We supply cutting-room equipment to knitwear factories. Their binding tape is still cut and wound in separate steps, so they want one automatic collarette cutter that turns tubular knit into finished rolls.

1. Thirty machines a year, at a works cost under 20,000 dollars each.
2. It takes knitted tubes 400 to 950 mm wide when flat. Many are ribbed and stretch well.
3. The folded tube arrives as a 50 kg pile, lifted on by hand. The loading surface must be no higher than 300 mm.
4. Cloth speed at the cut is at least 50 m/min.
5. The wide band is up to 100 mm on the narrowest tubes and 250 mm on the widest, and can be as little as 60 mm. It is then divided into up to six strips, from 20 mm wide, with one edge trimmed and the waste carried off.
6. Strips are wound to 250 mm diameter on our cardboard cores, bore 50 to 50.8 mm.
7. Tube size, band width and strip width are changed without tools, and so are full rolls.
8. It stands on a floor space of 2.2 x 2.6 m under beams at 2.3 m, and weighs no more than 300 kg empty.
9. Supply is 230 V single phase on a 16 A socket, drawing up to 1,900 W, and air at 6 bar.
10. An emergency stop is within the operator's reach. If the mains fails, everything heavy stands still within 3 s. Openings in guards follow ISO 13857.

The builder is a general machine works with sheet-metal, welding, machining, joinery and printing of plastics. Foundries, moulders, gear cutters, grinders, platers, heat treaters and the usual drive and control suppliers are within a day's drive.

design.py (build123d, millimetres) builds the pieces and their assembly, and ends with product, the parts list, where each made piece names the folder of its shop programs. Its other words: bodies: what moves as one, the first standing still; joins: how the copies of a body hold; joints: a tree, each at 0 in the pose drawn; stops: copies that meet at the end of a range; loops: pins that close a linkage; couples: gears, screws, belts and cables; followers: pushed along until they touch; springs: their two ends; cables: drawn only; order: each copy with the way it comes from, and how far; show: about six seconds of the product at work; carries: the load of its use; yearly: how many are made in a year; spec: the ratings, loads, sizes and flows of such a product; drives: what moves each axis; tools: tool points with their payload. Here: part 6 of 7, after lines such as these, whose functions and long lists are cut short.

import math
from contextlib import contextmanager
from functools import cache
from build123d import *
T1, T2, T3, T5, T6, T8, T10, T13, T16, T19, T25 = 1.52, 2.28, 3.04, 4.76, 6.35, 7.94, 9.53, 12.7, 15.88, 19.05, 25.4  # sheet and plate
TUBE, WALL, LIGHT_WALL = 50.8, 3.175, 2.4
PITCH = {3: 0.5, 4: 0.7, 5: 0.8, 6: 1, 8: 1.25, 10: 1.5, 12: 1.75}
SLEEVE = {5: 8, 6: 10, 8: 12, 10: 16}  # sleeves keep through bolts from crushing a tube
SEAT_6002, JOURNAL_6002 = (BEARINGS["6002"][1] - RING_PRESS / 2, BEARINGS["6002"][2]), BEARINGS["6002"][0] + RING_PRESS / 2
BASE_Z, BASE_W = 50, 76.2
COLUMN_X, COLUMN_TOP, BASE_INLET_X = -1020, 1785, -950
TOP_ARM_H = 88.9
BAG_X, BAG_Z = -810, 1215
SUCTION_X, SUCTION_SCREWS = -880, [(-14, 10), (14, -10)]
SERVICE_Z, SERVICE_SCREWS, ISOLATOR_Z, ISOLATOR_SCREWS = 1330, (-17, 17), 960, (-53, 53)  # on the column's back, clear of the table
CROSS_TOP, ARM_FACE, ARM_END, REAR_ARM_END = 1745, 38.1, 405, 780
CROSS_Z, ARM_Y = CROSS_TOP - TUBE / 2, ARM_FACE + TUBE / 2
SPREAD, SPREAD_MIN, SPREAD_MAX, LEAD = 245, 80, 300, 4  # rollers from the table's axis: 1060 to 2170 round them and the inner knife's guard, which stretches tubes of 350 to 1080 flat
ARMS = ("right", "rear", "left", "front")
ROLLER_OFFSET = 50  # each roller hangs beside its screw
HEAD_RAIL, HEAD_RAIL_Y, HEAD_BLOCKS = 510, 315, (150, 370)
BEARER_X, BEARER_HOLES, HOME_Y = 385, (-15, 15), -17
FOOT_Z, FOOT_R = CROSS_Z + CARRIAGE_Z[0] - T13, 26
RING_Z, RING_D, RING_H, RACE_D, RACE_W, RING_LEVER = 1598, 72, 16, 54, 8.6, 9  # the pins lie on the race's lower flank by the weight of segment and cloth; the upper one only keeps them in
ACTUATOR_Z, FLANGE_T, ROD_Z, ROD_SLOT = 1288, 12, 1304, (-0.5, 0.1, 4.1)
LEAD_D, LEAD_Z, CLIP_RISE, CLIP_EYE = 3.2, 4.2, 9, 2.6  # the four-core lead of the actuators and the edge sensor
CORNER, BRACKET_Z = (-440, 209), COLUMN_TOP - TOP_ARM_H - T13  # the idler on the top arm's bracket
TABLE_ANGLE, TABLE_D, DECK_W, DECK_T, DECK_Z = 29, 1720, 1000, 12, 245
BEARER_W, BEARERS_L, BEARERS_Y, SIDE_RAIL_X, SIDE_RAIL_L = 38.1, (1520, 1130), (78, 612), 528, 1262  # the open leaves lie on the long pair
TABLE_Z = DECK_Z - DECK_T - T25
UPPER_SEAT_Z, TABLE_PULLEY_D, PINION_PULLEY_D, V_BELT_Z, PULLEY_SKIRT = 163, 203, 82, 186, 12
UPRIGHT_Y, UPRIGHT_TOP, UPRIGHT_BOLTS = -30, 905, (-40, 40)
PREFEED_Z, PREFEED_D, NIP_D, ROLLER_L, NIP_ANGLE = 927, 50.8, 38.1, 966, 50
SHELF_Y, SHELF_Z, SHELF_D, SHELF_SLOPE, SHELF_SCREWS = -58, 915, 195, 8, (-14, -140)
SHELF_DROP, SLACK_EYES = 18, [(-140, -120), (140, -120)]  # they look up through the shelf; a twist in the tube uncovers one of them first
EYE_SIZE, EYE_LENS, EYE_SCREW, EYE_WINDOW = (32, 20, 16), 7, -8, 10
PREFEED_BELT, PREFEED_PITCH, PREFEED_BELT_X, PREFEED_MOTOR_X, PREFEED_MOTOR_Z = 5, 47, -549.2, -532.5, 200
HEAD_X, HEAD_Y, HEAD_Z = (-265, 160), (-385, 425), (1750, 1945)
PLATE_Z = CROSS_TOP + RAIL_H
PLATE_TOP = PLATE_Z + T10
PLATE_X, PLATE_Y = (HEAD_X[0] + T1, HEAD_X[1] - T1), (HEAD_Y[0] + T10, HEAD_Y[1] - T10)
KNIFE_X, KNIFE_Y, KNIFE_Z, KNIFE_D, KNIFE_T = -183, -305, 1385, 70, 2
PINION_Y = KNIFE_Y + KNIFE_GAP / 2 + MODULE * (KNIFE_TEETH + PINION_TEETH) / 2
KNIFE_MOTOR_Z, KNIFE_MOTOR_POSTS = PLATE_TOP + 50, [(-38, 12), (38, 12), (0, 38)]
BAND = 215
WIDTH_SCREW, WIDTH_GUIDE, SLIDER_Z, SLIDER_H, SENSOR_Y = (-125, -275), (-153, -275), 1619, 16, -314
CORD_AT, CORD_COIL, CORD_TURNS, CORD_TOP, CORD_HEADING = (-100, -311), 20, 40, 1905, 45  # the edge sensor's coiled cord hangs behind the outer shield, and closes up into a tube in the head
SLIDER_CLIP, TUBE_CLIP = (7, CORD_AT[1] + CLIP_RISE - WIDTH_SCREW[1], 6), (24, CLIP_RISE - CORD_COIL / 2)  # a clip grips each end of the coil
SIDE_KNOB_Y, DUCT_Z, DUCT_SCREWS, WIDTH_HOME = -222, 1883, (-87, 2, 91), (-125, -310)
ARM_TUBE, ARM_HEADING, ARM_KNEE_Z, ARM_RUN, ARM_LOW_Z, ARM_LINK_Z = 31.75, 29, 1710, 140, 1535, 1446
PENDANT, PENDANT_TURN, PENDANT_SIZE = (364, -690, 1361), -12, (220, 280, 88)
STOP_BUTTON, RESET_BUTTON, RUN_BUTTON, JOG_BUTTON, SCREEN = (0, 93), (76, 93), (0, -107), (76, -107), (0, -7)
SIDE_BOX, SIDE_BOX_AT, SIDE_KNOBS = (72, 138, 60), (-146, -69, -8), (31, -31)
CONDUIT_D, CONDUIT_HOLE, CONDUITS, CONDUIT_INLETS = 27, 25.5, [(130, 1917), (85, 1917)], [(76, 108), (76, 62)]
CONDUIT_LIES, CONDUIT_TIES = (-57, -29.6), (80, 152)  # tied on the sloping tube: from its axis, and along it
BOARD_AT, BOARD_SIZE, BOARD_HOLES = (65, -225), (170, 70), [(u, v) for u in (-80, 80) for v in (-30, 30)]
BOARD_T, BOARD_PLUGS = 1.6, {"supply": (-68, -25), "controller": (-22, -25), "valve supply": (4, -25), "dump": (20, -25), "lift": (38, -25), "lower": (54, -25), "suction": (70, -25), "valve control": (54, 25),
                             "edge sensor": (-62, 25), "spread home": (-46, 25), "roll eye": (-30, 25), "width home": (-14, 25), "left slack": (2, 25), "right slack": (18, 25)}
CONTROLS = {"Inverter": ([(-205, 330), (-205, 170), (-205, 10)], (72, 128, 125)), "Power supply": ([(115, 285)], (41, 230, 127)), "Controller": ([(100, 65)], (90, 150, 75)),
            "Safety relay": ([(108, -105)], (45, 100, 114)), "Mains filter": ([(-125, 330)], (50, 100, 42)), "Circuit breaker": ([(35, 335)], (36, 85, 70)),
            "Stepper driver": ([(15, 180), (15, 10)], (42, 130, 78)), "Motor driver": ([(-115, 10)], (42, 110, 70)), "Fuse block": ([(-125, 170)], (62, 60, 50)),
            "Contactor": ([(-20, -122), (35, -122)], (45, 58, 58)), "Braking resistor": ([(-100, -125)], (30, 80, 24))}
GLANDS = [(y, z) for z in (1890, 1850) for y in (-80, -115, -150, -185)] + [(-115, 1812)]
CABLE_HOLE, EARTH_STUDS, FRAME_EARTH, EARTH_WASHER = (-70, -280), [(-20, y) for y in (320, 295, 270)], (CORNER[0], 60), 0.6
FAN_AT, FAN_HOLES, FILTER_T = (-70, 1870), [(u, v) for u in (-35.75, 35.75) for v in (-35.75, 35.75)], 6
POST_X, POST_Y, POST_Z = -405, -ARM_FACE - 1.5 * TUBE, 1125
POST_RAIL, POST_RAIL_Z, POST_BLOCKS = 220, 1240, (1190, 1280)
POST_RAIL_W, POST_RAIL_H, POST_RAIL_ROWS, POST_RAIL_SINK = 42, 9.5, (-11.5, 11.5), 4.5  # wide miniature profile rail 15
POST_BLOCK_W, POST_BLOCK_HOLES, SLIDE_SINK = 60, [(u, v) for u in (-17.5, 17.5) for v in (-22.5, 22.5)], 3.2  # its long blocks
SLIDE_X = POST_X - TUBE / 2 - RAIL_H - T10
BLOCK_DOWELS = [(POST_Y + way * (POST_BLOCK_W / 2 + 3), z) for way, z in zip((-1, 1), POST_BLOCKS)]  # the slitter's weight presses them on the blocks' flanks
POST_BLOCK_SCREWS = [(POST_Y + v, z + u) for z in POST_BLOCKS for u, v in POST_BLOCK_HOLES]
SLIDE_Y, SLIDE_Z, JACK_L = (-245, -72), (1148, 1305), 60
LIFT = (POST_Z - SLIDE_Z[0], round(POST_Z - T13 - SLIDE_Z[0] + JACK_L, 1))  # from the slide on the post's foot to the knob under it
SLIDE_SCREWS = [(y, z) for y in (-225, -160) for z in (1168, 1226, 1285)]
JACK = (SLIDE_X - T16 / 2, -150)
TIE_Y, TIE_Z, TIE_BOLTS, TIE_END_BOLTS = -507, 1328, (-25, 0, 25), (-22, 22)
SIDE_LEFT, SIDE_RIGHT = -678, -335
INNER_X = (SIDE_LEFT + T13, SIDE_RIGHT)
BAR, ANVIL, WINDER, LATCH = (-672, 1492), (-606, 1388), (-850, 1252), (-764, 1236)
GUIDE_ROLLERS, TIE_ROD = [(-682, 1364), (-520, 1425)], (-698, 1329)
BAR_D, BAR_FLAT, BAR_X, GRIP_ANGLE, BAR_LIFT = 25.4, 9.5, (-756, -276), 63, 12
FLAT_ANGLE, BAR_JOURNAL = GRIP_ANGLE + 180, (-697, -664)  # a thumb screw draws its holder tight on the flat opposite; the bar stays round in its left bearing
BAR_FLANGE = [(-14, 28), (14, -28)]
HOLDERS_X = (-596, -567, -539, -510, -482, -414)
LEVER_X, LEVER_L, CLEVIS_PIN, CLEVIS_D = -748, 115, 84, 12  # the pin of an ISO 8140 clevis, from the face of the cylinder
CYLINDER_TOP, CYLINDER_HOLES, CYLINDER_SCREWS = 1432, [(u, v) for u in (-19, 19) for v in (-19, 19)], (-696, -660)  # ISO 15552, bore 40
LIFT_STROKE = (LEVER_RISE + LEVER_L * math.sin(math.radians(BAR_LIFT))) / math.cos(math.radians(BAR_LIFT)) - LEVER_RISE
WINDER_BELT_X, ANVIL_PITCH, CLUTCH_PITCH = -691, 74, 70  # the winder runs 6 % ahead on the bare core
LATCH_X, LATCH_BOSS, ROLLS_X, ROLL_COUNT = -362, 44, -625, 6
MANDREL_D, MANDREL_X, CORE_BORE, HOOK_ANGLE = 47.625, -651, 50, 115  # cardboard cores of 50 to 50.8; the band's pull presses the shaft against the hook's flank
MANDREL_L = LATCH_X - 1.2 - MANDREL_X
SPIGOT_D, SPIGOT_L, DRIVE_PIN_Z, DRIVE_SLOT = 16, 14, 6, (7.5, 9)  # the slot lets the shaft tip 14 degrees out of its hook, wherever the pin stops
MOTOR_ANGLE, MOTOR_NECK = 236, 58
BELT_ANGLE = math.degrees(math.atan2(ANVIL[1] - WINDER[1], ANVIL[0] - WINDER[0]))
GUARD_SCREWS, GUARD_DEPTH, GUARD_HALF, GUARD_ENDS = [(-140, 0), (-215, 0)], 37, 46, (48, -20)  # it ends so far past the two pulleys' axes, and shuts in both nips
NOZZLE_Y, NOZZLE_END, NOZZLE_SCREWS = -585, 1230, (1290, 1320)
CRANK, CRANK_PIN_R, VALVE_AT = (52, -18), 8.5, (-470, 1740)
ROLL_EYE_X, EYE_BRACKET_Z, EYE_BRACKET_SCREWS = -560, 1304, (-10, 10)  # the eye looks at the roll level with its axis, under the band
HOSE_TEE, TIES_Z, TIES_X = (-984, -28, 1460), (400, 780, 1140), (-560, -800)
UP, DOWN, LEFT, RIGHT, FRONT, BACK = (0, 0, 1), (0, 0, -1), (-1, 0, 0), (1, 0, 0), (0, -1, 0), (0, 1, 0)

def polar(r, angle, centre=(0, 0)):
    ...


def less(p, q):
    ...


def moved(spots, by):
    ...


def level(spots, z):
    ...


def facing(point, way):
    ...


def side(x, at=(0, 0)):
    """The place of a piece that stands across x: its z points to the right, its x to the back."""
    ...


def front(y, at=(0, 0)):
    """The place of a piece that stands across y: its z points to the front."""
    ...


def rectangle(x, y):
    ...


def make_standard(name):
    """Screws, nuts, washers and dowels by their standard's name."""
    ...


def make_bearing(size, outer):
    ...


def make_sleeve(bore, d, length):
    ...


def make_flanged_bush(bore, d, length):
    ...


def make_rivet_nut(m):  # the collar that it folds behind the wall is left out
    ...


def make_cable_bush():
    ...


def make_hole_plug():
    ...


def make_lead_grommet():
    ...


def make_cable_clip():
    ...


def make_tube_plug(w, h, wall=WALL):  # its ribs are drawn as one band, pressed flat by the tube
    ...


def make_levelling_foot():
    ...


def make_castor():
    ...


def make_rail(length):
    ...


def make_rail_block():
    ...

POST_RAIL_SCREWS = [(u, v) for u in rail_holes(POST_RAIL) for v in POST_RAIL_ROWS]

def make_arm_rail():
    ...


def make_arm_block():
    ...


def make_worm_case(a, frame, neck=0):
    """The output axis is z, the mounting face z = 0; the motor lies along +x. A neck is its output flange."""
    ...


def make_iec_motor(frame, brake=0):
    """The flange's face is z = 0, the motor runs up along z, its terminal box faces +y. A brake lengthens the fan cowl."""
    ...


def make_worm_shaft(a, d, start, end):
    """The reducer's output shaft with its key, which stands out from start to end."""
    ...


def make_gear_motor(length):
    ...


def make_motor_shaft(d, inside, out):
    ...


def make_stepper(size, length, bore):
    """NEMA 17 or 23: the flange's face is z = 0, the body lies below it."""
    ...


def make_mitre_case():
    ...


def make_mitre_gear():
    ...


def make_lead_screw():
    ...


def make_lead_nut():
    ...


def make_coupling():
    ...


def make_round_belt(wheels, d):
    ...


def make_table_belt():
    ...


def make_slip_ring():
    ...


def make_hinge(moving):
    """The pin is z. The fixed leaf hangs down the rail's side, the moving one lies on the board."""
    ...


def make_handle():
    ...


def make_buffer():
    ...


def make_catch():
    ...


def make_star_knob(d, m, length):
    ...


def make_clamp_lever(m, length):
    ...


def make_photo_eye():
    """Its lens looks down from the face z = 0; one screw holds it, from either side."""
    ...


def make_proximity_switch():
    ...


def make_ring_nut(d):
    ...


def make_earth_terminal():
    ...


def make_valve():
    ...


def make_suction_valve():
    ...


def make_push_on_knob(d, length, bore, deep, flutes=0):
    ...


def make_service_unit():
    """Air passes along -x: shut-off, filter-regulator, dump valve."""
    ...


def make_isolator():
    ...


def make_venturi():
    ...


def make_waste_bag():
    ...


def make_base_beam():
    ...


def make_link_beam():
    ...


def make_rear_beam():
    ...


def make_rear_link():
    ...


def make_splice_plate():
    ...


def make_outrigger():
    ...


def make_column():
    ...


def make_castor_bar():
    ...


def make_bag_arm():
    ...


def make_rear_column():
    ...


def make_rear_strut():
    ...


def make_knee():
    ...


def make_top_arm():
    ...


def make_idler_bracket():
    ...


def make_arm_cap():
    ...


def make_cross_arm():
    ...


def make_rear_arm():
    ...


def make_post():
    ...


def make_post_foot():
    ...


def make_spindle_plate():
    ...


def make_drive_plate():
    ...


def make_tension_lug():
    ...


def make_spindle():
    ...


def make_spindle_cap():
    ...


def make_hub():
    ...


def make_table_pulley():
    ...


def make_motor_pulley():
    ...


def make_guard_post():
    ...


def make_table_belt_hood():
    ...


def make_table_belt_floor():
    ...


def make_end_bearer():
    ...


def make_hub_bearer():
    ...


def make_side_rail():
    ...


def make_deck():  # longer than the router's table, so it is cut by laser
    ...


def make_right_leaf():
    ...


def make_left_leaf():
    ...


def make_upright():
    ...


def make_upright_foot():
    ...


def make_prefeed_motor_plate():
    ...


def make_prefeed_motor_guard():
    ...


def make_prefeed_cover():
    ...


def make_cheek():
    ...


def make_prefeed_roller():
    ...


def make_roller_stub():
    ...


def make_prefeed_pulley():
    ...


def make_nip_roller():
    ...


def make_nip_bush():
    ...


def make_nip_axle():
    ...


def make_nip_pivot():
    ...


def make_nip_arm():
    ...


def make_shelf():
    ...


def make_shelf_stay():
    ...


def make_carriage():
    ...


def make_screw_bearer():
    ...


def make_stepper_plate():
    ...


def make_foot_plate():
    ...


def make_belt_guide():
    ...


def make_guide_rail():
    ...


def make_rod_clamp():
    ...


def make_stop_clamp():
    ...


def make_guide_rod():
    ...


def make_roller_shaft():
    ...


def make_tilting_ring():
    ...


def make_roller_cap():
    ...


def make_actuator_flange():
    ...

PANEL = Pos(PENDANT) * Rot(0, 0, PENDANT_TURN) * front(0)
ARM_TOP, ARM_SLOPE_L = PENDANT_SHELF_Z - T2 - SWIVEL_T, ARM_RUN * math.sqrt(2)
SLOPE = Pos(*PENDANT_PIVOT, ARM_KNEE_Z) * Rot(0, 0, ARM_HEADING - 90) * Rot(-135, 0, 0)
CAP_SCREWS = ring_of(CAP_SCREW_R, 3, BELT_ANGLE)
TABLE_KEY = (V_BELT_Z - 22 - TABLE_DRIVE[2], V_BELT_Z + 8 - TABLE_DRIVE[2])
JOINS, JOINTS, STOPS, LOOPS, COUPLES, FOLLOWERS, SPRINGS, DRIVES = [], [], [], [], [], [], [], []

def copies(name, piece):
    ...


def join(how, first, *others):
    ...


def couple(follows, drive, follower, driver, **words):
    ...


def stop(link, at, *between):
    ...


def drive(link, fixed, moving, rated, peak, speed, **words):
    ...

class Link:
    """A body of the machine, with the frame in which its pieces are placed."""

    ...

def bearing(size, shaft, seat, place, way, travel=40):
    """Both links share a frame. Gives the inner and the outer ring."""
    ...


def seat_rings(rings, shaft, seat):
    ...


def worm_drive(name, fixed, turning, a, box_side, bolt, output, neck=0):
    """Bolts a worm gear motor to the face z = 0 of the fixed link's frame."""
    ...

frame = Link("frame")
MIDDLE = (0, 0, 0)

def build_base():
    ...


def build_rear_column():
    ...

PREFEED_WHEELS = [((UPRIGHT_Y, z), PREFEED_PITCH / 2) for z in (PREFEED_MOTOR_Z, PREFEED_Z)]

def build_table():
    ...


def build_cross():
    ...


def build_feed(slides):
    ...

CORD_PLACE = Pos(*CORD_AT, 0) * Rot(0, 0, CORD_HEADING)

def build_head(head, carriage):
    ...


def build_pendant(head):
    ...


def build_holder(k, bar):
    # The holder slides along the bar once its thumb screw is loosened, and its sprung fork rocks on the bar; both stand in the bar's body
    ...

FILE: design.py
def build_slitter():
    slitter = frame.joint("slitter height", "slide", (POST_X, POST_Y, POST_RAIL_Z), UP, range=list(LIFT))
    jack = frame.joint("jack", "screw", (*JACK, POST_Z), UP, pitch=PITCH[10], range=[round(360 * lift / PITCH[10]) for lift in (LIFT[0] - T13 - 1, LIFT[1])], comes_out=True)
    on_post = frame.at(Plane((POST_X - TUBE / 2, POST_Y, POST_RAIL_Z), x_dir=UP, z_dir=LEFT).location)
    on_post.fit("Post rail", travel=20)
    on_post.screws("ISO4762 M4x10", UP, level(POST_RAIL_SCREWS, POST_RAIL_H - POST_RAIL_SINK))
    for z in POST_BLOCKS:
        slitter.at(on_post.frame).fit("Post block", Pos(z - POST_RAIL_Z, 0, 0), RIGHT, POST_RAIL_Z + POST_RAIL / 2 - z + 40)
    knob = jack.fit("Jack knob", facing((*JACK, SLIDE_Z[0] - JACK_L), DOWN), DOWN, 45)
    stop(jack, round(360 * LIFT[1] / PITCH[10]), knob, "Post foot-1")
    with slitter.bench("slide plate", LEFT, 60):
        slide = slitter.fit("Slide plate", side(SLIDE_X, (0, SLIDE_Z[0])))
        join("press", slide, *[slitter.dowel("6x16", (SLIDE_X, *at), RIGHT) for at in BLOCK_DOWELS])
    stop(slitter, LIFT[0], slide, "Post foot-1")
    slitter.screws("ISO7380 M4x10", LEFT, [(SLIDE_X + SLIDE_SINK, *at) for at in POST_BLOCK_SCREWS])
    FOLLOWERS.append({"joint": slitter.body, "between": [slitter.fit("Slitter beam", side(SLIDE_X - T16, (0, SLIDE_Z[0])), LEFT), knob], "toward": -1})
    slitter.screws("ISO4762 M8x25", RIGHT, [(SLIDE_X + T10, *at) for at in SLIDE_SCREWS])
    slitter.fit("Tie bar", Pos(0, TIE_Y, TIE_Z), FRONT)
    slitter.screws("ISO4762 M8x45", FRONT, [(JACK[0], TIE_Y - T25 / 2, TIE_Z + z) for z in TIE_BOLTS])
    eye = slitter.at(front(TIE_Y - T25 / 2, (ROLL_EYE_X, WINDER[1])))
    with eye.bench("roll eye"):
        eye.fit("Eye bracket")
        eye.fit("Photo eye", Pos(0, 0, T5 + EYE_SIZE[2]) * Rot(180, 0, 0))  # the bare core is 284 away, a roll of 116 is 251, one of 280 is 169
        eye.screws("ISO4762 M4x12", DOWN, [(EYE_SCREW, 0, 0)])
    slitter.screws("ISO4762 M4x30", BACK, [(ROLL_EYE_X + u, TIE_Y + T25 / 2, EYE_BRACKET_Z) for u in EYE_BRACKET_SCREWS])
    anvil, winder = (slitter.joint(name, "hinge", (0, *at), RIGHT) for name, at in (("anvil", ANVIL), ("winder", WINDER)))
    bar = slitter.joint("knife bar", "hinge", (0, *BAR), LEFT, range=[0, BAR_LIFT])
    outer_right, middle = SIDE_RIGHT + T13, sum(INNER_X) / 2

    left = slitter.fit("Left side plate", side(SIDE_LEFT, ANVIL), LEFT)
    slitter.screws("ISO4762 M8x30", LEFT, [(SIDE_LEFT, TIE_Y, TIE_Z + z) for z in TIE_END_BOLTS])
    nozzle = slitter.at(Pos(INNER_X[0] + NIP_D / 2, NOZZLE_Y, 0))
    join("press", nozzle.fit("Nozzle", Pos(0, 0, NOZZLE_SCREWS[0]), RIGHT), nozzle.fit("Hose cuff", Pos(0, 0, NOZZLE_END - 25), DOWN, 25))
    slitter.screws("ISO4762 M3x16", LEFT, [(SIDE_LEFT, NOZZLE_Y, z) for z in NOZZLE_SCREWS])
    slitter.fit("Cylinder bracket", Pos(SIDE_LEFT, 0, CYLINDER_TOP), LEFT)
    slitter.screws("ISO4762 M6x25", RIGHT, [(INNER_X[0], y, CYLINDER_TOP + T13 / 2) for y in CYLINDER_SCREWS])
    join("press", left, *slitter.fit_all("Bush 10", [facing((INNER_X[0], *at), RIGHT) for at in GUIDE_ROLLERS], RIGHT, 16))
    rings = [bearing(size, link, slitter, side(INNER_X[0] - SEAT_6002[1], at), RIGHT, 15) for size, link, at in (("6002", anvil, ANVIL), ("3002", winder, WINDER))]
    seat_rings(rings[0], roller := anvil.fit("Anvil roller", side(SIDE_LEFT, ANVIL), RIGHT, 50), left)
    spool = winder.at(side(MANDREL_X, WINDER))
    seat_rings(rings[1], spindle := spool.fit("Winder spindle", way=UP, travel=85), left)
    cap = slitter.at(side(INNER_X[0], WINDER))
    cap.fit("Bearing cap", travel=40)
    cap.screws("ISO10642 M4x16", UP, level(CAP_SCREWS, T6))
    join("press", spindle, spool.dowel("4x28", (-14, 0, DRIVE_PIN_Z), RIGHT))
    for k, at in enumerate(GUIDE_ROLLERS):
        slitter.joint(f"guide roller {k + 1}", "hinge", (0, *at), RIGHT).fit("Guide roller", side(middle, at), RIGHT, 16)
    slitter.fit("Tie rod", side(middle, TIE_ROD), RIGHT)
    slitter.screws("ISO4762 M5x20", LEFT, [(SIDE_LEFT, *TIE_ROD)])
    with slitter.bench("knife bar", RIGHT, 100):
        bar.fit("Knife bar", Pos(0, *BAR) * Rot(FLAT_ANGLE - 90, 0, 0))
        for k in range(len(HOLDERS_X)):
            build_holder(k, bar)
    shaft = spool.at(Rot(0, 0, -90))
    with spool.bench("winder shaft", UP, 20):  # to doff the rolls, its right end is lifted out of the hook and it is drawn off the spindle
        core = shaft.fit("Winder shaft")
        join("glue", core, shaft.fit("Core grip", Pos(MANDREL_D / 2, 0, 0), RIGHT))
        tail = bearing("608", shaft, Link(slitter.body, shaft.frame), Pos(0, 0, MANDREL_L + 4), UP, 12)
        join("press", core, tail[0])
        join("rests", core, *shaft.fit_all("Fabric roll", [Pos((CORE_BORE - MANDREL_D) / 2, 0, ROLLS_X - MANDREL_X + k * (HOLDERS_X[1] - HOLDERS_X[0])) for k in range(ROLL_COUNT)], UP, 290))
    join("rests", slitter.fit("Winder arm", side(LATCH_X, BAR), RIGHT, 100), tail[1])
    with slitter.bench("right side plate", RIGHT, 130):
        right = slitter.fit("Right side plate", side(SIDE_RIGHT, ANVIL))
        join("press", right, *slitter.fit_all("Bush 10", [facing((SIDE_RIGHT, *at), LEFT) for at in GUIDE_ROLLERS], LEFT, 16))
        seat_rings(bearing("6002", anvil, slitter, side(SIDE_RIGHT, ANVIL), LEFT, 15), roller, right)
    slitter.screws("ISO4762 M8x30", RIGHT, [(outer_right, TIE_Y, TIE_Z + z) for z in TIE_END_BOLTS])
    slitter.screws("ISO4762 M5x20", RIGHT, [(outer_right, *TIE_ROD)])
    slitter.fit("Spacer 14", side(LATCH_X + T13, LATCH), DOWN)
    slitter.fit("Latch boss", side(outer_right, LATCH), RIGHT, 20)
    slitter.screws("ISO4762 M8x45", RIGHT, [(outer_right + T6, *LATCH)])

    flange_angle = math.degrees(math.atan2(BAR_FLANGE[0][1], BAR_FLANGE[0][0]))
    for x, way, flip in ((SIDE_LEFT, LEFT, 180), (outer_right, RIGHT, 0)):
        slitter.fit("Bar bearing", side(x, BAR) * Rot(0, 0, flange_angle) * Rot(flip, 0, 0) * Rot(0, 0, -flange_angle), way, 85)
        slitter.screws("ISO4762 M6x20", way, [(x + 8 * way[0], *at) for at in moved(BAR_FLANGE, BAR)])
        collar = bar.at(side(x + 24.3 * way[0] - 6, BAR) * Rot(0, 0, FLAT_ANGLE))
        collar.fit("Collar", way=(0, 0, way[0]), travel=65)
        collar.set_screw("ISO4026 M6x8", 0, BAR_FLAT, 6)
    end = bar.at(side(BAR_X[1], BAR))
    join("press", end.fit("Bar crank"), end.dowel("4x14", (*polar(-CRANK_PIN_R, FLAT_ANGLE), T6 - 14), UP))
    end.screws("ISO4762 M8x20", UP, [(0, 0, T6)])
    end.fit("Crank grip", Pos(*CRANK, T6), UP, 10)

    end, clutch_seat = anvil.at(side(WINDER_BELT_X, ANVIL)), winder.at(side(WINDER_BELT_X, WINDER))
    pulley = end.fit("Anvil pulley", way=DOWN, travel=32)
    end.set_screw("ISO4026 M6x10", 0, 6, -14)
    clutch = clutch_seat.fit("Slip clutch", way=DOWN, travel=65)
    clutch_seat.set_screw("ISO4026 M6x12", 90, 7, -40)
    couple(winder, anvil, clutch, pulley, belt=slitter.wind("Winder belt", side(WINDER_BELT_X)))
    guard = slitter.at(side(SIDE_LEFT - GUARD_DEPTH, ANVIL) * Rot(0, 0, BELT_ANGLE) * Rot(180, 0, 0))
    guard.fit_all("Spacer 37", [Pos(*at, -GUARD_DEPTH) for at in GUARD_SCREWS], UP, 20)
    guard.fit("Belt guard", travel=70)
    guard.screws("ISO7380 M5x50", UP, level(GUARD_SCREWS, T1))

    lever = bar.at(side(LEVER_X - T10 / 2, BAR))
    lever.fit("Bar lever", way=DOWN, travel=20)
    lever.set_screw("ISO4026 M6x12", GRIP_ANGLE, BAR_D / 2, T10 / 2)
    mount = slitter.at(Pos(LEVER_X, BAR[0] - LEVER_L, CYLINDER_TOP))
    piston = mount.joint("knife lift", "slide", MIDDLE, UP, range=[0, round(LIFT_STROKE, 2)])
    barrel, rod = mount.step([mount.add("Air cylinder"), piston.add("Piston rod")], DOWN, 105)
    mount.screws("ISO4762 M6x25", UP, level(CYLINDER_HOLES, T13))
    join("press", rod, piston.dowel("12x26", (13, 0, CLEVIS_PIN), LEFT))  # the clevis's pin is held by its clip
    LOOPS.append({"between": [bar.body, piston.body], "type": "slot", "at": mount.point((0, 0, CLEVIS_PIN)), "axis": list(RIGHT), "along": list(BACK)})
    drive(piston, barrel, rod, 630, 750, 25)
    seat = slitter.at(side(outer_right, ANVIL) * Rot(0, 0, MOTOR_ANGLE))
    motor, hub = worm_drive("Anvil", seat, anvil.at(side(outer_right, ANVIL)), 30, UP, "ISO4762 M6x130", "Anvil drive hub", MOTOR_NECK)
    join("press", roller, hub)
    drive(anvil, motor, hub, 5.4, 8, 2240)
    return slitter


def corners_of(w, h, at=(0, 0)):
    r = 1.25 * WALL
    return [(spot, r) for spot in moved(rectangle((r - w / 2, w / 2 - r), (r - h / 2, h / 2 - r)), at)]


# what runs along the top arm and down the column's left face: diameter, y on the arm, y on the column
TRUNK = {"mains": (10, -46, 27), "table": (11, -57, 16), "prefeed": (6, -66, 7), "left slack": (3, -71, 2), "right slack": (3, -74.5, -1.5), "dump": (4, -78.5, -6), "suction": (4, -83, -11)}
COLUMN_BUNDLE, ARM_BUNDLE = corners_of(TUBE, BASE_W), corners_of(TUBE, TOP_ARM_H, (-ARM_Y, COLUMN_TOP - TOP_ARM_H / 2))
COLUMN_BUNDLE = [COLUMN_BUNDLE[0], ((20, -44), 4), *COLUMN_BUNDLE[1:], *[((-TUBE / 2 - d / 2 - 0.5, y), d / 2) for d, _, y in (TRUNK["mains"], TRUNK["table"])]]
ARM_BUNDLE = [*ARM_BUNDLE[:3], *[((y, COLUMN_TOP + d / 2 + 0.5), d / 2) for d, y, _ in (TRUNK["mains"], TRUNK["table"], TRUNK["suction"])], ARM_BUNDLE[3]]
PENDANT_BUNDLE = corners_of(ARM_TUBE, ARM_TUBE)
PENDANT_BUNDLE = [PENDANT_BUNDLE[0], ((0, CONDUIT_LIES[0]), CONDUIT_D / 2), *PENDANT_BUNDLE[1:]]


def tie_cables():
    join("tie", "Sloping arm tube-1", *[pendant.wind("Conduit tie", SLOPE * Pos(0, 0, z)) for z in CONDUIT_TIES])
    join("tie", "Column-1", *[frame.wind("Column tie", Pos(COLUMN_X, 0, z)) for z in TIES_Z])
    join("tie", "Top arm-1", *[frame.wind("Arm tie", side(x)) for x in TIES_X])
    frame.fit("Hose tee", Pos(HOSE_TEE), RIGHT)


def load_fabric():
    join("rests", "Deck-1", table.fit("Fabric pile", Pos(0, 0, DECK_Z), BACK, 680))
    join("rests", "Shelf-1", table.at(Pos(0, SHELF_Y, SHELF_Z) * Rot(SHELF_SLOPE, 0, 0)).fit("Fabric slack", Pos(0, 0, T1)))


build_base()
table = build_table()
build_rear_column()
slides, head = build_cross()
build_feed(slides)
build_head(head, Link(slides[3].body))
pendant = build_pendant(head)
slitter = build_slitter()
tie_cables()
load_fabric()


# ================================================================ cables and hoses
# Rails: 230 V 16 A from the mains cord, through the isolator on the column, breaker C16 and filter; it feeds the three inverters (4.2 A out each) and the power supply.
#        24 V 20 A from the power supply, through the fuse block: 1 A to the board and its sensors, 2 A to controller and touch panel, 1 A to the fan, 1 A to the safety relay and its contactors' coils.
#        Switched 24 V, 16 A from the fuse block through two contactors of 20 A in series: stepper drivers 7 A, motor driver 6 A at its current limit, valves 0.5 A, brake 1 A; 14.5 A at the most.
#        Earth: from the mains cord to a stud on the head plate; a second stud serves filter, supply and inverters, a third the frame; each motor cable has an earth core. Table and pendant carry 24 V only.
# Main motor 3.5 A and its encoder: inverter 1, hybrid cable.  Anvil motor 1.3 A: inverter 3.
# Table motor 1.9 A, its encoder and its brake: inverter 2, hybrid cable; that inverter has the braking resistor, and its relay passes the switched 24 V to the brake.
# The controller gears the table to the feed rollers by the two encoders, a turn for each turn of the tube, and trims out the twist that the two slack eyes show.
# Spread stepper 3 A and two stroke actuators of 0.7 A: stepper driver 1.  Width stepper 1.2 A and the other two actuators: stepper driver 2.
# Each actuator has a four-core lead through its roller's shaft, and is run onto its own end stop for its zero at every reset.
# Knife motor and prefeed motor, 2 A each and 3 A at the most: the motor driver; prefeed motor and slack eyes are fed through the slip ring, the motor on three rings a pole.
# Lift, lower and suction coils, 0.13 A each: the board's three transistors; the dump valve is on the switched 24 V itself.
# Edge sensor, roll eye, two slack eyes and two home switches: the board's terminals, then the controller's inputs.
# Air, 6 bar: through the service unit to a tee; from there through the suction valve to the venturi, which sucks the trim into the bag, and to the valve whose two hoses lift and lower the knife bar.
# Stop button: both channels of the safety relay; first conduit. Its instant contacts make inverters and drivers brake (stop category 1); 2 s later it takes the inverters' torque off
#        and drops the contactors, so the table's brake shuts and the air is dumped. If the mains fails, the brake shuts at once.  Touch panel, buttons and knobs: second conduit.
CABLES = []
BLACK, BLUE, GREY, RED, EARTH, SAFETY = "black rubber", "#1f7fd0 plastic", "grey plastic", "#c0281e plastic", "#8fc21e plastic", "#e5c414 plastic"
TRUNK_Z, LOOP_Z = PLATE_TOP + 150, HEAD_Z[1] + 50


def cable(d, finish, *runs, bend=3.5):
    """Each run is a link and the corners that it carries; the corners are rounded to so many diameters."""
    bodies, corners = zip(*[(link.body, Vector(link.point(p))) for link, *points in runs for p in points])
    legs = [q - p for p, q in zip(corners, corners[1:])]
    points = [(bodies[0], corners[0], legs[0])]
    for body, corner, into, out in zip(bodies[1:], corners[1:], legs, legs[1:]):
        back = min(bend * d * math.tan(math.radians(into.get_angle(out)) / 2) + 0.5, 0.49 * into.length, 0.49 * out.length)
        points += [(body, corner - into.normalized() * back, into), (body, corner + out.normalized() * back, out)]
    points.append((bodies[-1], corners[-1], legs[-1]))
    CABLES.append({"d": d, "finish": finish, "through": [[body, [round(v, 1) for v in p], [round(v, 3) for v in way.normalized()]] for body, p, way in points]})


def pair(finishes, *runs, apart=(0.75, 0.75, 0)):
    """Two leads of 2 mm side by side."""
    for finish, way in zip(finishes, (-1, 1)):
        cable(2, finish, *[(link, *[Vector(p) + way * Vector(apart) for p in points]) for link, *points in runs], bend=5)


def terminal(name, k=0, end=-1, aside=0):
    """From a terminal of a unit in the head up to the level of the wiring."""
    (x, y), (_, deep, high) = CONTROLS[name][0][k], CONTROLS[name][1]
    at = (x + aside, y + end * (deep / 2 - 7))
    return [(*at, PLATE_TOP + high - 16), (*at, TRUNK_Z)]


def on_board(plug):
    u, v = BOARD_PLUGS[plug]
    return [(BOARD_AT[0] + u, BOARD_AT[1] + v, PLATE_TOP + 20), (BOARD_AT[0] + u, BOARD_AT[1] + v, TRUNK_Z)]


def out_of_head(start, gland, reach, aside=0, above=0):
    """From a terminal through a gland, and up into the loop that lets the head travel."""
    y, z = GLANDS[gland][0] + aside, GLANDS[gland][1] + above
    rise, top = HEAD_X[0] - 55 - 20 * (gland // 4) + above, LOOP_Z - 4 * gland + above
    return (head, *start, (-150, y, z), (rise, y, z), (rise, y, top), (reach, y, top))


def trunk_cable(name, finish, start, low, *rest):
    """Along the top arm, and down the column to the height low."""
    d, y, lane = TRUNK[name]
    z, face = COLUMN_TOP + d / 2 + 0.5, COLUMN_X - TUBE / 2 - d / 2 - 0.5
    cable(d, finish, start, (frame, (-400, y, z + 60), (-460, y, z), (-1010, y, z), (-1090, lane, z + 8), (-1090, lane, 1690), (face, lane, 1600), (face, lane, low), *rest))


def lay_column_cables():
    x, y = COLUMN_X - 20, BASE_W / 2 + 33
    trunk_cable("mains", BLACK, out_of_head(terminal("Circuit breaker", end=1, aside=8), 0, -400), 1135, (x - 12, y, 1070), (x, y, ISOLATOR_Z + 60))
    cable(10, BLACK, (frame, (x, y, ISOLATOR_Z - 60), (x - 12, y, 850), (-1051, 27, 785), (-1051, 27, 380), (-1053, 62, 290), (-1036, 48, 190), (-1036, 48, 6), (-1036, 240, 6)))
    trunk_cable("table", BLACK, out_of_head(terminal("Inverter", 1), 1, -405), 370, (-1056, 66, 290), (-1020, 62, 210), (-1020, 48, 88), (-900, 28, 88), (-440, 28, 88), (-340, 130, 88), (-340, 319, 92), (-262, 319, 92))
    for name, start, lane in (("prefeed", out_of_head(terminal("Motor driver"), 4, -410, -2), 0), ("left slack", out_of_head(on_board("left slack"), 6, -400, -2.5, 2), 4.7),
                              ("right slack", out_of_head(on_board("right slack"), 6, -400, -2.5, -2), -4.7)):
        trunk_cable(name, GREY, start, 360, (-1052, 58 + lane, 300), (-975, 58 + lane, 240), (BASE_INLET_X, lane, 130), (BASE_INLET_X, lane, BASE_Z), (0, lane, BASE_Z), (0, lane, UPPER_SEAT_Z + T5 - 6))
    coil = (COLUMN_X + 41, BASE_W / 2 + 20)
    trunk_cable("dump", BLACK, out_of_head(on_board("dump"), 8, -410, 2.1, 2.1), 1520, (-1064, 0, 1490), (-1064, coil[1], 1450), (*coil, 1430), (*coil, SERVICE_Z + 52))
    trunk_cable("suction", BLACK, out_of_head(on_board("suction"), 8, -410, -2.1, 2.1), 1440, (-1052, -55, 1400), (-900, -55, 1350), (SUCTION_X, 0, 1330), (SUCTION_X, 0, BAG_Z + T6 + 64))


def lay_table_cables():
    rotor = [(0, 0, TABLE_Z - 1.5), (0, 0, TABLE_Z + 15)]
    cable(4, GREY, (table, *rotor, (-300, UPRIGHT_Y, TABLE_Z + 15), (-325, UPRIGHT_Y, PREFEED_MOTOR_Z), (PREFEED_MOTOR_X + 113, UPRIGHT_Y, PREFEED_MOTOR_Z)))
    shelf = table.at(Pos(0, SHELF_Y, SHELF_Z) * Rot(SHELF_SLOPE, 0, 0))
    for (x, y), lane in zip(SLACK_EYES, (15, 19)):
        cable(3, GREY, (table, *rotor, (-508, lane, TABLE_Z + 15), (-508, lane, 780)), (shelf, (-475, y + lane - 15, -45), (-440, y + lane - 15, -20), (x - 70, y, -20), (x - 45, y, -8), (x - EYE_SIZE[0] / 2, y, -8)))


def lay_machine_cables():
    cable(10, BLACK, out_of_head(terminal("Inverter", 0), 2, -390), (frame, (-390, 40, 1830), (-350, 869, 1830), (-289, 869, 1830)))
    box = slitter.at(side(SIDE_RIGHT + T13, ANVIL) * Rot(0, 0, MOTOR_ANGLE))
    cable(9, BLACK, out_of_head(terminal("Inverter", 2), 3, -385), (frame, (-360, -175, 1700), (-360, -175, 1160)), (slitter, (-330, -480, 1150)), (box, (122, 90, 157), (122, 8, 157)))
    cable(6, GREY, out_of_head(terminal("Stepper driver", 0), 5, -395, -2), (frame, (-395, 60, 1790), (-300, 615, 1756), (48, 615, 1756), (60, 500, CROSS_Z), (28.2, 500, CROSS_Z)))
    cable(3, GREY, out_of_head(on_board("spread home"), 5, -402, 3.5), (frame, (-445, -HOME_Y, 1830), (-445, -HOME_Y, CROSS_Z), (-BEARER_X - 25, -HOME_Y, CROSS_Z)))
    x, y, z = VALVE_AT[0], -ARM_Y - TUBE / 2 - 13, VALVE_AT[1]
    cable(4, BLACK, out_of_head(on_board("lift"), 8, -410, 2.1, -2.1), (frame, (x, y, z + 130), (x, y, z + 72)))
    cable(4, BLACK, out_of_head(on_board("lower"), 8, -410, -2.1, -2.1), (frame, (x + 29, y, z + 130), (x + 29, y, z - 100), (x, y, z - 100), (x, y, z - 72)))
    eye = (ROLL_EYE_X, TIE_Y - T25 / 2 - T5 - 8)
    cable(4, GREY, out_of_head(on_board("roll eye"), 6, -392, 2.5), (frame, (-370, -165, 1700), (-370, -165, 1150)), (slitter, (-400, -400, 1135), (*eye, 1190), (*eye, WINDER[1] - EYE_SIZE[1] / 2)))


def lay_earth_wires():
    first, second, third = ([(x - 17, y, PLATE_TOP + EARTH_WASHER + 2.9), (x - 40, y, PLATE_TOP + EARTH_WASHER + 2.9), (x - 40, y, TRUNK_Z)] for x, y in EARTH_STUDS)
    lug = Vector(*FRAME_EARTH, BRACKET_Z + T13) + Vector(0, 17, EARTH_WASHER + 2.9)
    cable(3, EARTH, (head, *first, *terminal("Circuit breaker", end=1, aside=-12)[::-1]))  # the mains cable's earth core, by the terminal beside the breaker
    cable(3, EARTH, (head, *second, *terminal("Mains filter", end=1, aside=11)[::-1]))
    cable(3, EARTH, out_of_head(third, 4, -418, 3.5), (frame, lug + Vector(0, 35, 110), lug + Vector(0, 35, 0), lug))


def lay_roller_cables():
    """The front roller travels with the head. Each other lead is a spiral, from its foot plate to a clip at the arm's end; from there it lies on top of the arms."""
    under_z, arm_top, clip = FOOT_Z + T13 - 2, CROSS_TOP + LEAD_D / 2 + 0.2, (-27.6, CROSS_Z + BEARER_HOLES[0] + CLIP_RISE)
    inside = [(0, -21, ACTUATOR_Z - 22), (0, -44, ACTUATOR_Z - 22), (0, -44, ACTUATOR_Z + LEAD_Z), (0, -6, ACTUATOR_Z + LEAD_Z), (0, -6, RING_Z + 25), (-6, 0, RING_Z + 55), (-6, 0, under_z), (20, 0, under_z)]
    start, end, turns = SPREAD + 34, BEARER_X - 12, 10
    spiral = [(start + (end - start) * k / (4 * turns), *polar(17, 90 * k + 45, (-ROLLER_OFFSET, under_z + 17))) for k in range(4 * turns + 1)]
    homeward = [[(385, 66, arm_top), (66, 66, arm_top), (66, -66, arm_top), (-350, -66, arm_top), (-350, -66, 1830)],
                [(-42, 385, arm_top), (-42, 62, arm_top), (62, 62, arm_top), (62, -62, arm_top), (-346, -62, arm_top), (-346, -62, 1830)], [(-412, 27.6, 1830)]]
    for k, slide in enumerate(slides):
        foot, driver = slide.at(Pos(SPREAD, -ROLLER_OFFSET, 0)), terminal("Stepper driver", k // 2, -1, 10 * (k % 2) - 15)
        if ARMS[k] == "front":
            hole = (CABLE_HOLE[0] + 4, CABLE_HOLE[1])
            cable(LEAD_D, GREY, (foot, *inside), (head, (*hole, 1715), (*hole, TRUNK_Z), *driver[::-1]))
        else:
            _, *loop = out_of_head(driver, 7, -385, *polar(2.2, 120 * k))
            cable(LEAD_D, GREY, (foot, *inside), (slide, *spiral[:2 * turns]), (Link("frame", slide.frame), *spiral[2 * turns:-1], (end, *clip), (412, *clip), (412, clip[0], arm_top + 4)), (frame, *homeward[k]), (head, *loop[::-1]))


def lay_sensor_cord():
    """From the edge sensor up through the slider's clip, then coiled, and through the clip on the cord tube to the board."""
    slider, tail = Link("width"), (WIDTH_SCREW[0] + SLIDER_CLIP[0] + CLIP_EYE, CORD_AT[1])
    start, quarters = SLIDER_Z + SLIDER_CLIP[2] + 5 + CORD_COIL / 2, 4 * CORD_TURNS + 1
    coil = [(*polar(CORD_COIL / math.sqrt(2), 135 + 90 * k), start + (CORD_TOP - start) * k / quarters) for k in range(1, quarters + 1)]
    cable(LEAD_D, GREY, (slider, (*tail, KNIFE_Z + BAND + 2), (*tail, start)), (slider.at(CORD_PLACE), *coil[:2 * CORD_TURNS]),  # all turns share the travel; half of them stand on each body
          (head.at(CORD_PLACE), *coil[2 * CORD_TURNS:], (2 * TUBE_CLIP[0], -CORD_COIL / 2, CORD_TOP)), (head, *on_board("edge sensor")[::-1]))

def lay_head_wiring():
    def wire(d, finish, start, end):
        cable(d, finish, (head, *start, *end[::-1]))

    wire(5, BLACK, terminal("Circuit breaker"), terminal("Mains filter", end=1, aside=-9))
    wire(5, BLACK, terminal("Mains filter", aside=11), terminal("Power supply", end=1))
    for k in range(3):
        wire(5, BLACK, terminal("Mains filter", aside=10 * k - 19), terminal("Inverter", k, 1, 20))
        wire(4, GREY, terminal("Controller", end=1, aside=10 * k - 39), terminal("Inverter", k, 1))
        wire(4, SAFETY, terminal("Safety relay", end=1, aside=10 * k - 16), terminal("Inverter", k, 1, -20))  # quick stop, and both channels of the torque off
    wire(5, BLACK, terminal("Inverter", 1, aside=20), terminal("Braking resistor", end=1))
    wire(5, BLUE, terminal("Power supply"), terminal("Fuse block", end=1, aside=5))
    for k, load in enumerate((terminal("Controller", end=1, aside=31), terminal("Safety relay", end=1, aside=14), on_board("supply"))):
        wire(4, BLUE, terminal("Fuse block", aside=10 * k - 5), load)
    for k, (name, index) in enumerate((("Stepper driver", 0), ("Stepper driver", 1), ("Motor driver", 0))):
        wire(5, BLUE, terminal("Contactor", 1, 1, -6), terminal(name, index, 1, -15))
        wire(3, SAFETY, terminal("Safety relay", aside=-6), terminal(name, index, 1, 5))  # enable
        wire(4, GREY, terminal("Controller", aside=10 * k - 39), terminal(name, index, 1, 15))
    wire(5, BLUE, terminal("Fuse block", aside=25), terminal("Contactor", 0, 1, -6))
    wire(5, BLUE, terminal("Contactor", 0, -1, -6), terminal("Contactor", 1, -1, -6))
    for k in range(2):
        wire(4, SAFETY, terminal("Safety relay", aside=-16), terminal("Contactor", k, -1, 14))  # coil and mirror contact
    for load in (on_board("valve supply"), terminal("Inverter", 1, aside=-20)):
        wire(4, BLUE, terminal("Contactor", 1, 1, 4), load)
    for aside, plug in ((1, "controller"), (11, "valve control")):
        wire(5, GREY, terminal("Controller", aside=aside), on_board(plug))
    pair((RED, BLACK), (head, *terminal("Fuse block", aside=-15), *[(FAN_AT[0] + u, PLATE_Y[1] - 12, FAN_AT[1] + 25) for u in (65, 40)]), apart=(0, 2, 0))
    wire(4, GREY, terminal("Motor driver", aside=15), [(KNIFE_X + 10, PINION_Y, KNIFE_MOTOR_Z + T3 + 112), (KNIFE_X + 45, PINION_Y, KNIFE_MOTOR_Z + T3 + 112)])
    wire(4, GREY, terminal("Stepper driver", 1, -1, 15), [(*WIDTH_SCREW, PLATE_TOP + 34), (*WIDTH_SCREW, TRUNK_Z)])
    wire(3, GREY, on_board("width home"), [(*WIDTH_HOME, PLATE_Z + 34.5), (*WIDTH_HOME, TRUNK_Z)])
    for at, unit in zip(CONDUITS, (terminal("Safety relay", aside=14), terminal("Controller", aside=21))):
        wire(6, GREY, unit, [(at[0], PLATE_Y[0] + 10, at[1]), (at[0], PLATE_Y[0] + 50, at[1])])


def lay_pendant_cables():
    panel, deep = pendant.at(PANEL), PENDANT_SIZE[2]
    loops = ([(205, -440, 2000), (285, -410, 1925), (178, -390, 1800)], [(180, -455, 1975), (250, -425, 1915), (160, -425, 1785)])
    falls = [[(SLOPE * Pos(0, y, z)).position for z in (along, ARM_SLOPE_L + 40)] for y, along in zip(CONDUIT_LIES, (35, 30))]
    for (x, z), loop, fall, (u, v) in zip(CONDUITS, loops, falls, CONDUIT_INLETS):
        way = (head, (x, HEAD_Y[0] - 4, z), (x, HEAD_Y[0] - 50, z), *loop), (pendant, *fall), (panel, (u - 15, v - 5, -deep - 150), (u, v, -deep - 50), (u, v, -deep - 4))
        cable(CONDUIT_D, "black plastic", *way)
        cable(6, GREY, (head, (x, PLATE_Y[0] + 10, z)), *way, (panel, (u, v, 18 - deep)), bend=3.5 * CONDUIT_D / 6)  # the control cable inside it
    first, second = ((u, v, 18 - deep) for u, v in CONDUIT_INLETS)
    for start, at, back in ((first, less(STOP_BUTTON, (0, 4)), 44), (first, less(STOP_BUTTON, (0, -4)), 44), (first, RESET_BUTTON, 44), (second, RUN_BUTTON, 44), (second, JOG_BUTTON, 44)):
        pair((RED, BLUE), (panel, start, (*start[:2], -62), (at[0], at[1] + 0.5, -62), (*at, -back)), apart=(4, 0, 0))
    cable(5, GREY, (panel, second, (*second[:2], -62), (*SCREEN, -62), (*SCREEN, -38)))
    for v in SIDE_KNOBS:
        pair((RED, BLUE), (panel, second, (*second[:2], -62), (-80, SIDE_BOX_AT[1], -52), (-128, SIDE_BOX_AT[1], -52), (SIDE_BOX_AT[0], SIDE_BOX_AT[1] + v, -58), (SIDE_BOX_AT[0], SIDE_BOX_AT[1] + v, -44)), apart=(0, 3, 0))


def lay_hoses():
    valve_y, (x, y, z), unit_y, inlet_z = -ARM_Y - TUBE / 2 - 13, HOSE_TEE, BASE_W / 2 + 20, BAG_Z + T6 + 20
    cable(8, BLUE, (frame, (-960, -260, 5), (-1000, -60, 5), (-1000, -44, 200), (-1000, -44, 1170), (-1080, -48, 1215), (COLUMN_X - 68, unit_y, 1250), (COLUMN_X - 68, unit_y, SERVICE_Z - 20)))
    cable(8, BLUE, (frame, (COLUMN_X + 68, unit_y, SERVICE_Z + 20), (COLUMN_X + 68, unit_y, 1400), (x, y, 1385), (x, y, 1800), (-860, -80, 1812), (-570, valve_y, 1806), (-540, valve_y, 1760), (VALVE_AT[0] - 31, valve_y, 1760)))
    cable(8, BLUE, (frame, HOSE_TEE, (x + 55, y, z), (x + 30, 0, inlet_z), (SUCTION_X - 19, 0, inlet_z)))
    cable(8, BLUE, (frame, (SUCTION_X + 19, 0, inlet_z), (BAG_X - 40, 0, inlet_z)))
    for k, z in enumerate((CYLINDER_TOP - 117, CYLINDER_TOP - 13)):
        x, port = -492 - 8 * k, (LEVER_X - 47, BAR[0] - LEVER_L, z)
        cable(6, BLUE, (frame, (VALVE_AT[0], valve_y - 27, 1730 + 20 * k), (VALVE_AT[0], -172 - 8 * k, 1730 + 20 * k), (x, -175, 1600), (x, -175, 1135)),
              (slitter, (x, -480, 1150), (-800, -660, 1200), (port[0] - 40, port[1] + 10, z - 40), (port[0] - 30, port[1], z), port))
    nozzle = (INNER_X[0] + NIP_D / 2, NOZZLE_Y)
    cable(38, "white plastic", (slitter, (*nozzle, NOZZLE_END), (*nozzle, 1135), (-525, -490, 1100)), (frame, (-545, -300, 1125), (-740, -150, 1240), (BAG_X, -120, 1400), (BAG_X, 0, 1400), (BAG_X, 0, BAG_Z + T6 + 60)))


lay_column_cables()
lay_table_cables()
lay_machine_cables()
lay_earth_wires()
lay_roller_cables()
lay_sensor_cord()
lay_head_wiring()
lay_pendant_cables()
lay_hoses()

if __name__ == "__main__":
    assembly = Compound(children=[
        *copies("Base beam", make_base_beam()),  # Base beam
        *copies("Rear beam", make_rear_beam()),  # Rear beam
        *copies("Splice plate", make_splice_plate()),  # Splice plate
        *copies("Spindle plate", make_spindle_plate()),  # Spindle plate
        *copies("Drive plate", make_drive_plate()),  # Drive plate
        *copies("Tension lug", make_tension_lug()),  # Tension lug
        *copies("Guard post", make_guard_post()),  # Guard post
        *copies("Outrigger", make_outrigger()),  # Outrigger
        *copies("Levelling foot", make_levelling_foot()),  # Levelling foot
        *copies("Nut M10", make_standard("ISO4032 M10")),  # Nut M10
        *copies("Square plug", make_tube_plug(TUBE, TUBE)),  # Square plug
        *copies("Cable bush", make_cable_bush()),  # Cable bush
        *copies("Beam plug", make_tube_plug(BASE_W, TUBE)),  # Beam plug
        *copies("Spindle", make_spindle()),  # Spindle
        *copies("Cap screw M8x16", make_standard("ISO4762 M8x16")),  # Cap screw M8x16
        *copies("Bearing 6210 inner", make_bearing("6210", False)),  # Bearing 6210 inner
        *copies("Bearing 6210 outer", make_bearing("6210", True)),  # Bearing 6210 outer
        *copies("Hub", make_hub()),  # Hub
        *copies("Spindle cap", make_spindle_cap()),  # Spindle cap
        *copies("Slip ring", make_slip_ring()),  # Slip ring
        *copies("Slip ring rotor", make_sleeve(5, 8, 38)),  # Slip ring rotor
        *copies("Cap screw M4x16", make_standard("ISO4762 M4x16")),  # Cap screw M4x16
        *copies("Table pulley", make_table_pulley()),  # Table pulley
        *copies("Cap screw M6x25", make_standard("ISO4762 M6x25")),  # Cap screw M6x25
        *copies("Table reducer", make_worm_case(40, 71)),  # Table reducer
        *copies("Table motor", make_iec_motor(71, 55)),  # Table motor
        *copies("Table drive shaft", make_worm_shaft(40, 18, *TABLE_KEY)),  # Table drive shaft
        *copies("Cap screw M6x100", make_standard("ISO4762 M6x100")),  # Cap screw M6x100
        *copies("Thick washer M6", make_sleeve(6.4, 17, 3)),  # Thick washer M6
        *copies("Nut M6", make_standard("ISO4032 M6")),  # Nut M6
        *copies("Button screw M8x40", make_standard("ISO7380 M8x40")),  # Button screw M8x40
        *copies("Nut M8", make_standard("ISO4032 M8")),  # Nut M8
        *copies("Motor pulley", make_motor_pulley()),  # Motor pulley
        *copies("Set screw M6x10", make_standard("ISO4026 M6x10")),  # Set screw M6x10
        *copies("Table belt", make_table_belt()),  # Table belt
        *copies("Table belt floor", make_table_belt_floor()),  # Table belt floor
        *copies("Table belt hood", make_table_belt_hood()),  # Table belt hood
        *copies("Button screw M5x35", make_standard("ISO7380 M5x35")),  # Button screw M5x35
        *copies("Side rail", make_side_rail()),  # Side rail
        *copies("Hub bearer", make_hub_bearer()),  # Hub bearer
        *copies("End bearer", make_end_bearer()),  # End bearer
        *copies("Prefeed motor plate", make_prefeed_motor_plate()),  # Prefeed motor plate
        *copies("Fixed hinge leaf", make_hinge(0)),  # Fixed hinge leaf
        *copies("Moving hinge leaf", make_hinge(1)),  # Moving hinge leaf
        *copies("Rail plug", make_tube_plug(T25, T25, LIGHT_WALL)),  # Rail plug
        *copies("Rivet nut", make_rivet_nut(5)),  # Rivet nut
        *copies("Bearer plug", make_tube_plug(BEARER_W, T25, LIGHT_WALL)),  # Bearer plug
        *copies("Right leaf", make_right_leaf()),  # Right leaf
        *copies("Tapping screw 3.5x9.5", make_standard("TAPPING 3.5x9.5")),  # Tapping screw 3.5x9.5
        *copies("Buffer", make_buffer()),  # Buffer
        *copies("Button screw M5x20", make_standard("ISO7380 M5x20")),  # Button screw M5x20
        *copies("Left leaf", make_left_leaf()),  # Left leaf
        *copies("Prefeed motor", make_gear_motor(110)),  # Prefeed motor
        *copies("Prefeed motor shaft", make_motor_shaft(8, 17, 24)),  # Prefeed motor shaft
        *copies("Countersunk screw M4x10", make_standard("ISO10642 M4x10")),  # Countersunk screw M4x10
        *copies("Prefeed pulley", make_prefeed_pulley()),  # Prefeed pulley
        *copies("Set screw M4x10", make_standard("ISO4026 M4x10")),  # Set screw M4x10
        *copies("Large washer M6", make_sleeve(6.4, 18, 1.6)),  # Large washer M6
        *copies("Cap screw M6x20", make_standard("ISO4762 M6x20")),  # Cap screw M6x20
        *copies("Button screw M5x12", make_standard("ISO7380 M5x12")),  # Button screw M5x12
        *copies("Deck", make_deck()),  # Deck
        *copies("Handle", make_handle()),  # Handle
        *copies("Button screw M6x20", make_standard("ISO7380 M6x20")),  # Button screw M6x20
        *copies("Countersunk screw M5x25", make_standard("ISO10642 M5x25")),  # Countersunk screw M5x25
        *copies("Prefeed roller", make_prefeed_roller()),  # Prefeed roller
        *copies("Roller stub", make_roller_stub()),  # Roller stub
        *copies("Nip roller", make_nip_roller()),  # Nip roller
        *copies("Nip bush", make_nip_bush()),  # Nip bush
        *copies("Nip axle", make_nip_axle()),  # Nip axle
        *copies("Nip arm", make_nip_arm()),  # Nip arm
        *copies("Countersunk screw M6x20", make_standard("ISO10642 M6x20")),  # Countersunk screw M6x20
        *copies("Nip pivot", make_nip_pivot()),  # Nip pivot
        *copies("Upright", make_upright()),  # Upright
        *copies("Upright foot", make_upright_foot()),  # Upright foot
        *copies("Upright plug", make_tube_plug(TUBE, T25, LIGHT_WALL)),  # Upright plug
        *copies("Catch", make_catch()),  # Catch
        *copies("Cheek", make_cheek()),  # Cheek
        *copies("Sleeve M6x23", make_sleeve(6.4, SLEEVE[6], T25 - LIGHT_WALL)),  # Sleeve M6x23
        *copies("Cap screw M6x40", make_standard("ISO4762 M6x40")),  # Cap screw M6x40
        *copies("Bush 12", make_flanged_bush(12, 14, 17)),  # Bush 12
        *copies("Dowel 6x28", make_standard("ISO2338 6x28")),  # Dowel 6x28
        *copies("Cap screw M6x30", make_standard("ISO4762 M6x30")),  # Cap screw M6x30
        *copies("Shelf", make_shelf()),  # Shelf
        *copies("Photo eye", make_photo_eye()),  # Photo eye
        *copies("Shelf stay", make_shelf_stay()),  # Shelf stay
        *copies("Button screw M5x30", make_standard("ISO7380 M5x30")),  # Button screw M5x30
        *copies("Button screw M5x16", make_standard("ISO7380 M5x16")),  # Button screw M5x16
        *copies("Belt guide", make_belt_guide()),  # Belt guide
        *copies("Bearing 608 inner", make_bearing("608", False)),  # Bearing 608 inner
        *copies("Bearing 608 outer", make_bearing("608", True)),  # Bearing 608 outer
        *copies("Spacer 5", make_sleeve(8.2, 12, 5)),  # Spacer 5
        *copies("Sleeve M8x23", make_sleeve(8.4, SLEEVE[8], T25 - LIGHT_WALL)),  # Sleeve M8x23
        *copies("Cap screw M8x50", make_standard("ISO4762 M8x50")),  # Cap screw M8x50
        *copies("Sleeve M6x48", make_sleeve(6.4, SLEEVE[6], 2 * T25 - LIGHT_WALL)),  # Sleeve M6x48
        *copies("Cap screw M6x65", make_standard("ISO4762 M6x65")),  # Cap screw M6x65
        *copies("Prefeed belt", make_round_belt(PREFEED_WHEELS, PREFEED_BELT)),  # Prefeed belt
        *copies("Prefeed motor guard", make_prefeed_motor_guard()),  # Prefeed motor guard
        *copies("Prefeed cover", make_prefeed_cover()),  # Prefeed cover
        *copies("Rear link", make_rear_link()),  # Rear link
        *copies("Rear column", make_rear_column()),  # Rear column
        *copies("Rear strut", make_rear_strut()),  # Rear strut
        *copies("Knee", make_knee()),  # Knee
        *copies("Rivet nut M8", make_rivet_nut(8)),  # Rivet nut M8
        *copies("Cap screw M8x20", make_standard("ISO4762 M8x20")),  # Cap screw M8x20
        *copies("Thin nut M10", make_standard("ISO4035 M10")),  # Thin nut M10
        *copies("Cap screw M8x30", make_standard("ISO4762 M8x30")),  # Cap screw M8x30
        *copies("Cross arm", make_cross_arm()),  # Cross arm
        *copies("Rear arm", make_rear_arm()),  # Rear arm
        *copies("Arm cap", make_arm_cap()),  # Arm cap
        *copies("Top arm", make_top_arm()),  # Top arm
        *copies("Post", make_post()),  # Post
        *copies("Post foot", make_post_foot()),  # Post foot
        *copies("Idler bracket", make_idler_bracket()),  # Idler bracket
        *copies("Column", make_column()),  # Column
        *copies("Link beam", make_link_beam()),  # Link beam
        *copies("Bag arm", make_bag_arm()),  # Bag arm
        *copies("Castor bar", make_castor_bar()),  # Castor bar
        *copies("Sleeve M8x47", make_sleeve(8.4, SLEEVE[8], TUBE - WALL)),  # Sleeve M8x47
        *copies("Cap screw M8x110", make_standard("ISO4762 M8x110")),  # Cap screw M8x110
        *copies("Castor", make_castor()),  # Castor
        *copies("Arm plug", make_tube_plug(TOP_ARM_H, TUBE)),  # Arm plug
        *copies("Venturi", make_venturi()),  # Venturi
        *copies("Venturi nut", make_ring_nut(38)),  # Venturi nut
        *copies("Waste bag", make_waste_bag()),  # Waste bag
        *copies("Hose cuff", make_sleeve(36, 46, 45)),  # Hose cuff
        *copies("Suction valve", make_suction_valve()),  # Suction valve
        *copies("Suction knob", make_push_on_knob(26, 24, 8, 10, 8)),  # Suction knob
        *copies("Cap screw M4x40", make_standard("ISO4762 M4x40")),  # Cap screw M4x40
        *copies("Service unit", make_service_unit()),  # Service unit
        *copies("Cap screw M4x45", make_standard("ISO4762 M4x45")),  # Cap screw M4x45
        *copies("Isolator", make_isolator()),  # Isolator
        *copies("Cap screw M4x10", make_standard("ISO4762 M4x10")),  # Cap screw M4x10
        *copies("Hole plug", make_hole_plug()),  # Hole plug
        *copies("Serrated washer", make_sleeve(5.3, 10, EARTH_WASHER)),  # Serrated washer
        *copies("Earth terminal", make_earth_terminal()),  # Earth terminal
        *copies("Cap screw M5x10", make_standard("ISO4762 M5x10")),  # Cap screw M5x10
        *copies("Valve", make_valve()),  # Valve
        *copies("Cap screw M3x30", make_standard("ISO4762 M3x30")),  # Cap screw M3x30
        *copies("Mitre gearbox", make_mitre_case()),  # Mitre gearbox
        *copies("Mitre gear", make_mitre_gear()),  # Mitre gear
        *copies("Cap screw M5x16", make_standard("ISO4762 M5x16")),  # Cap screw M5x16
        *copies("Arm rail", make_arm_rail()),  # Arm rail
        *copies("Cap screw M4x12", make_standard("ISO4762 M4x12")),  # Cap screw M4x12
        *copies("Arm block", make_arm_block()),  # Arm block
        *copies("Carriage", make_carriage()),  # Carriage
        *copies("Cap screw M4x30", make_standard("ISO4762 M4x30")),  # Cap screw M4x30
        *copies("Right-hand screw", make_lead_screw()),  # Right-hand screw
        *copies("Right-hand nut", make_lead_nut()),  # Right-hand nut
        *copies("Screw bearer", make_screw_bearer()),  # Screw bearer
        *copies("Bush 10", make_flanged_bush(10, 12, 12)),  # Bush 10
        *copies("Cable clip", make_cable_clip()),  # Cable clip
        *copies("Cap screw M5x80", make_standard("ISO4762 M5x80")),  # Cap screw M5x80
        *copies("Left-hand screw", make_lead_screw()),  # Left-hand screw
        *copies("Left-hand nut", make_lead_nut()),  # Left-hand nut
        *copies("Home switch", make_proximity_switch()),  # Home switch
        *copies("Switch nut", make_ring_nut(8)),  # Switch nut
        *copies("Coupling", make_coupling()),  # Coupling
        *copies("Stepper plate", make_stepper_plate()),  # Stepper plate
        *copies("Spread motor", make_stepper(23, 112, 8)),  # Spread motor
        *copies("Spread motor shaft", make_motor_shaft(8, 60, 24)),  # Spread motor shaft
        *copies("Sleeve M5x47", make_sleeve(5.4, SLEEVE[5], TUBE - WALL)),  # Sleeve M5x47
        *copies("Cap screw M5x60", make_standard("ISO4762 M5x60")),  # Cap screw M5x60
        *copies("Head rail", make_rail(HEAD_RAIL)),  # Head rail
        *copies("Cap screw M3x10", make_standard("ISO4762 M3x10")),  # Cap screw M3x10
        *copies("Runner block", make_rail_block()),  # Runner block
        *copies("Sleeve M10x47", make_sleeve(10.4, SLEEVE[10], TUBE - WALL)),  # Sleeve M10x47
        *copies("Cap screw M10x120", make_standard("ISO4762 M10x120")),  # Cap screw M10x120
        *copies("Foot plate", make_foot_plate()),  # Foot plate
        *copies("Countersunk screw M5x20", make_standard("ISO10642 M5x20")),  # Countersunk screw M5x20
        *copies("Guide rail", make_guide_rail()),  # Guide rail
        *copies("Countersunk screw M5x40", make_standard("ISO10642 M5x40")),  # Countersunk screw M5x40
        *copies("Rod clamp", make_rod_clamp()),  # Rod clamp
        *copies("Clamp lever", make_clamp_lever(6, 16)),  # Clamp lever
        *copies("Guide rod", make_guide_rod()),  # Guide rod
        *copies("Stop clamp", make_stop_clamp()),  # Stop clamp
        *copies("Stop knob", make_star_knob(40, 8, 25)),  # Stop knob
        *copies("Roller shaft", make_roller_shaft()),  # Roller shaft
        *copies("Tilting ring", make_tilting_ring()),  # Tilting ring
        *copies("Dowel 4x50", make_standard("ISO2338 4x50")),  # Dowel 4x50
        *copies("Roller cap", make_roller_cap()),  # Roller cap
        *copies("Bearing 6005 inner", make_bearing("6005", False)),  # Bearing 6005 inner
        *copies("Bearing 6005 outer", make_bearing("6005", True)),  # Bearing 6005 outer
        *copies("Actuator flange", make_actuator_flange()),  # Actuator flange
        *copies("Lead grommet", make_lead_grommet()),  # Lead grommet
        *copies("Stroke actuator", make_stepper(17, 34, 6)),  # Stroke actuator
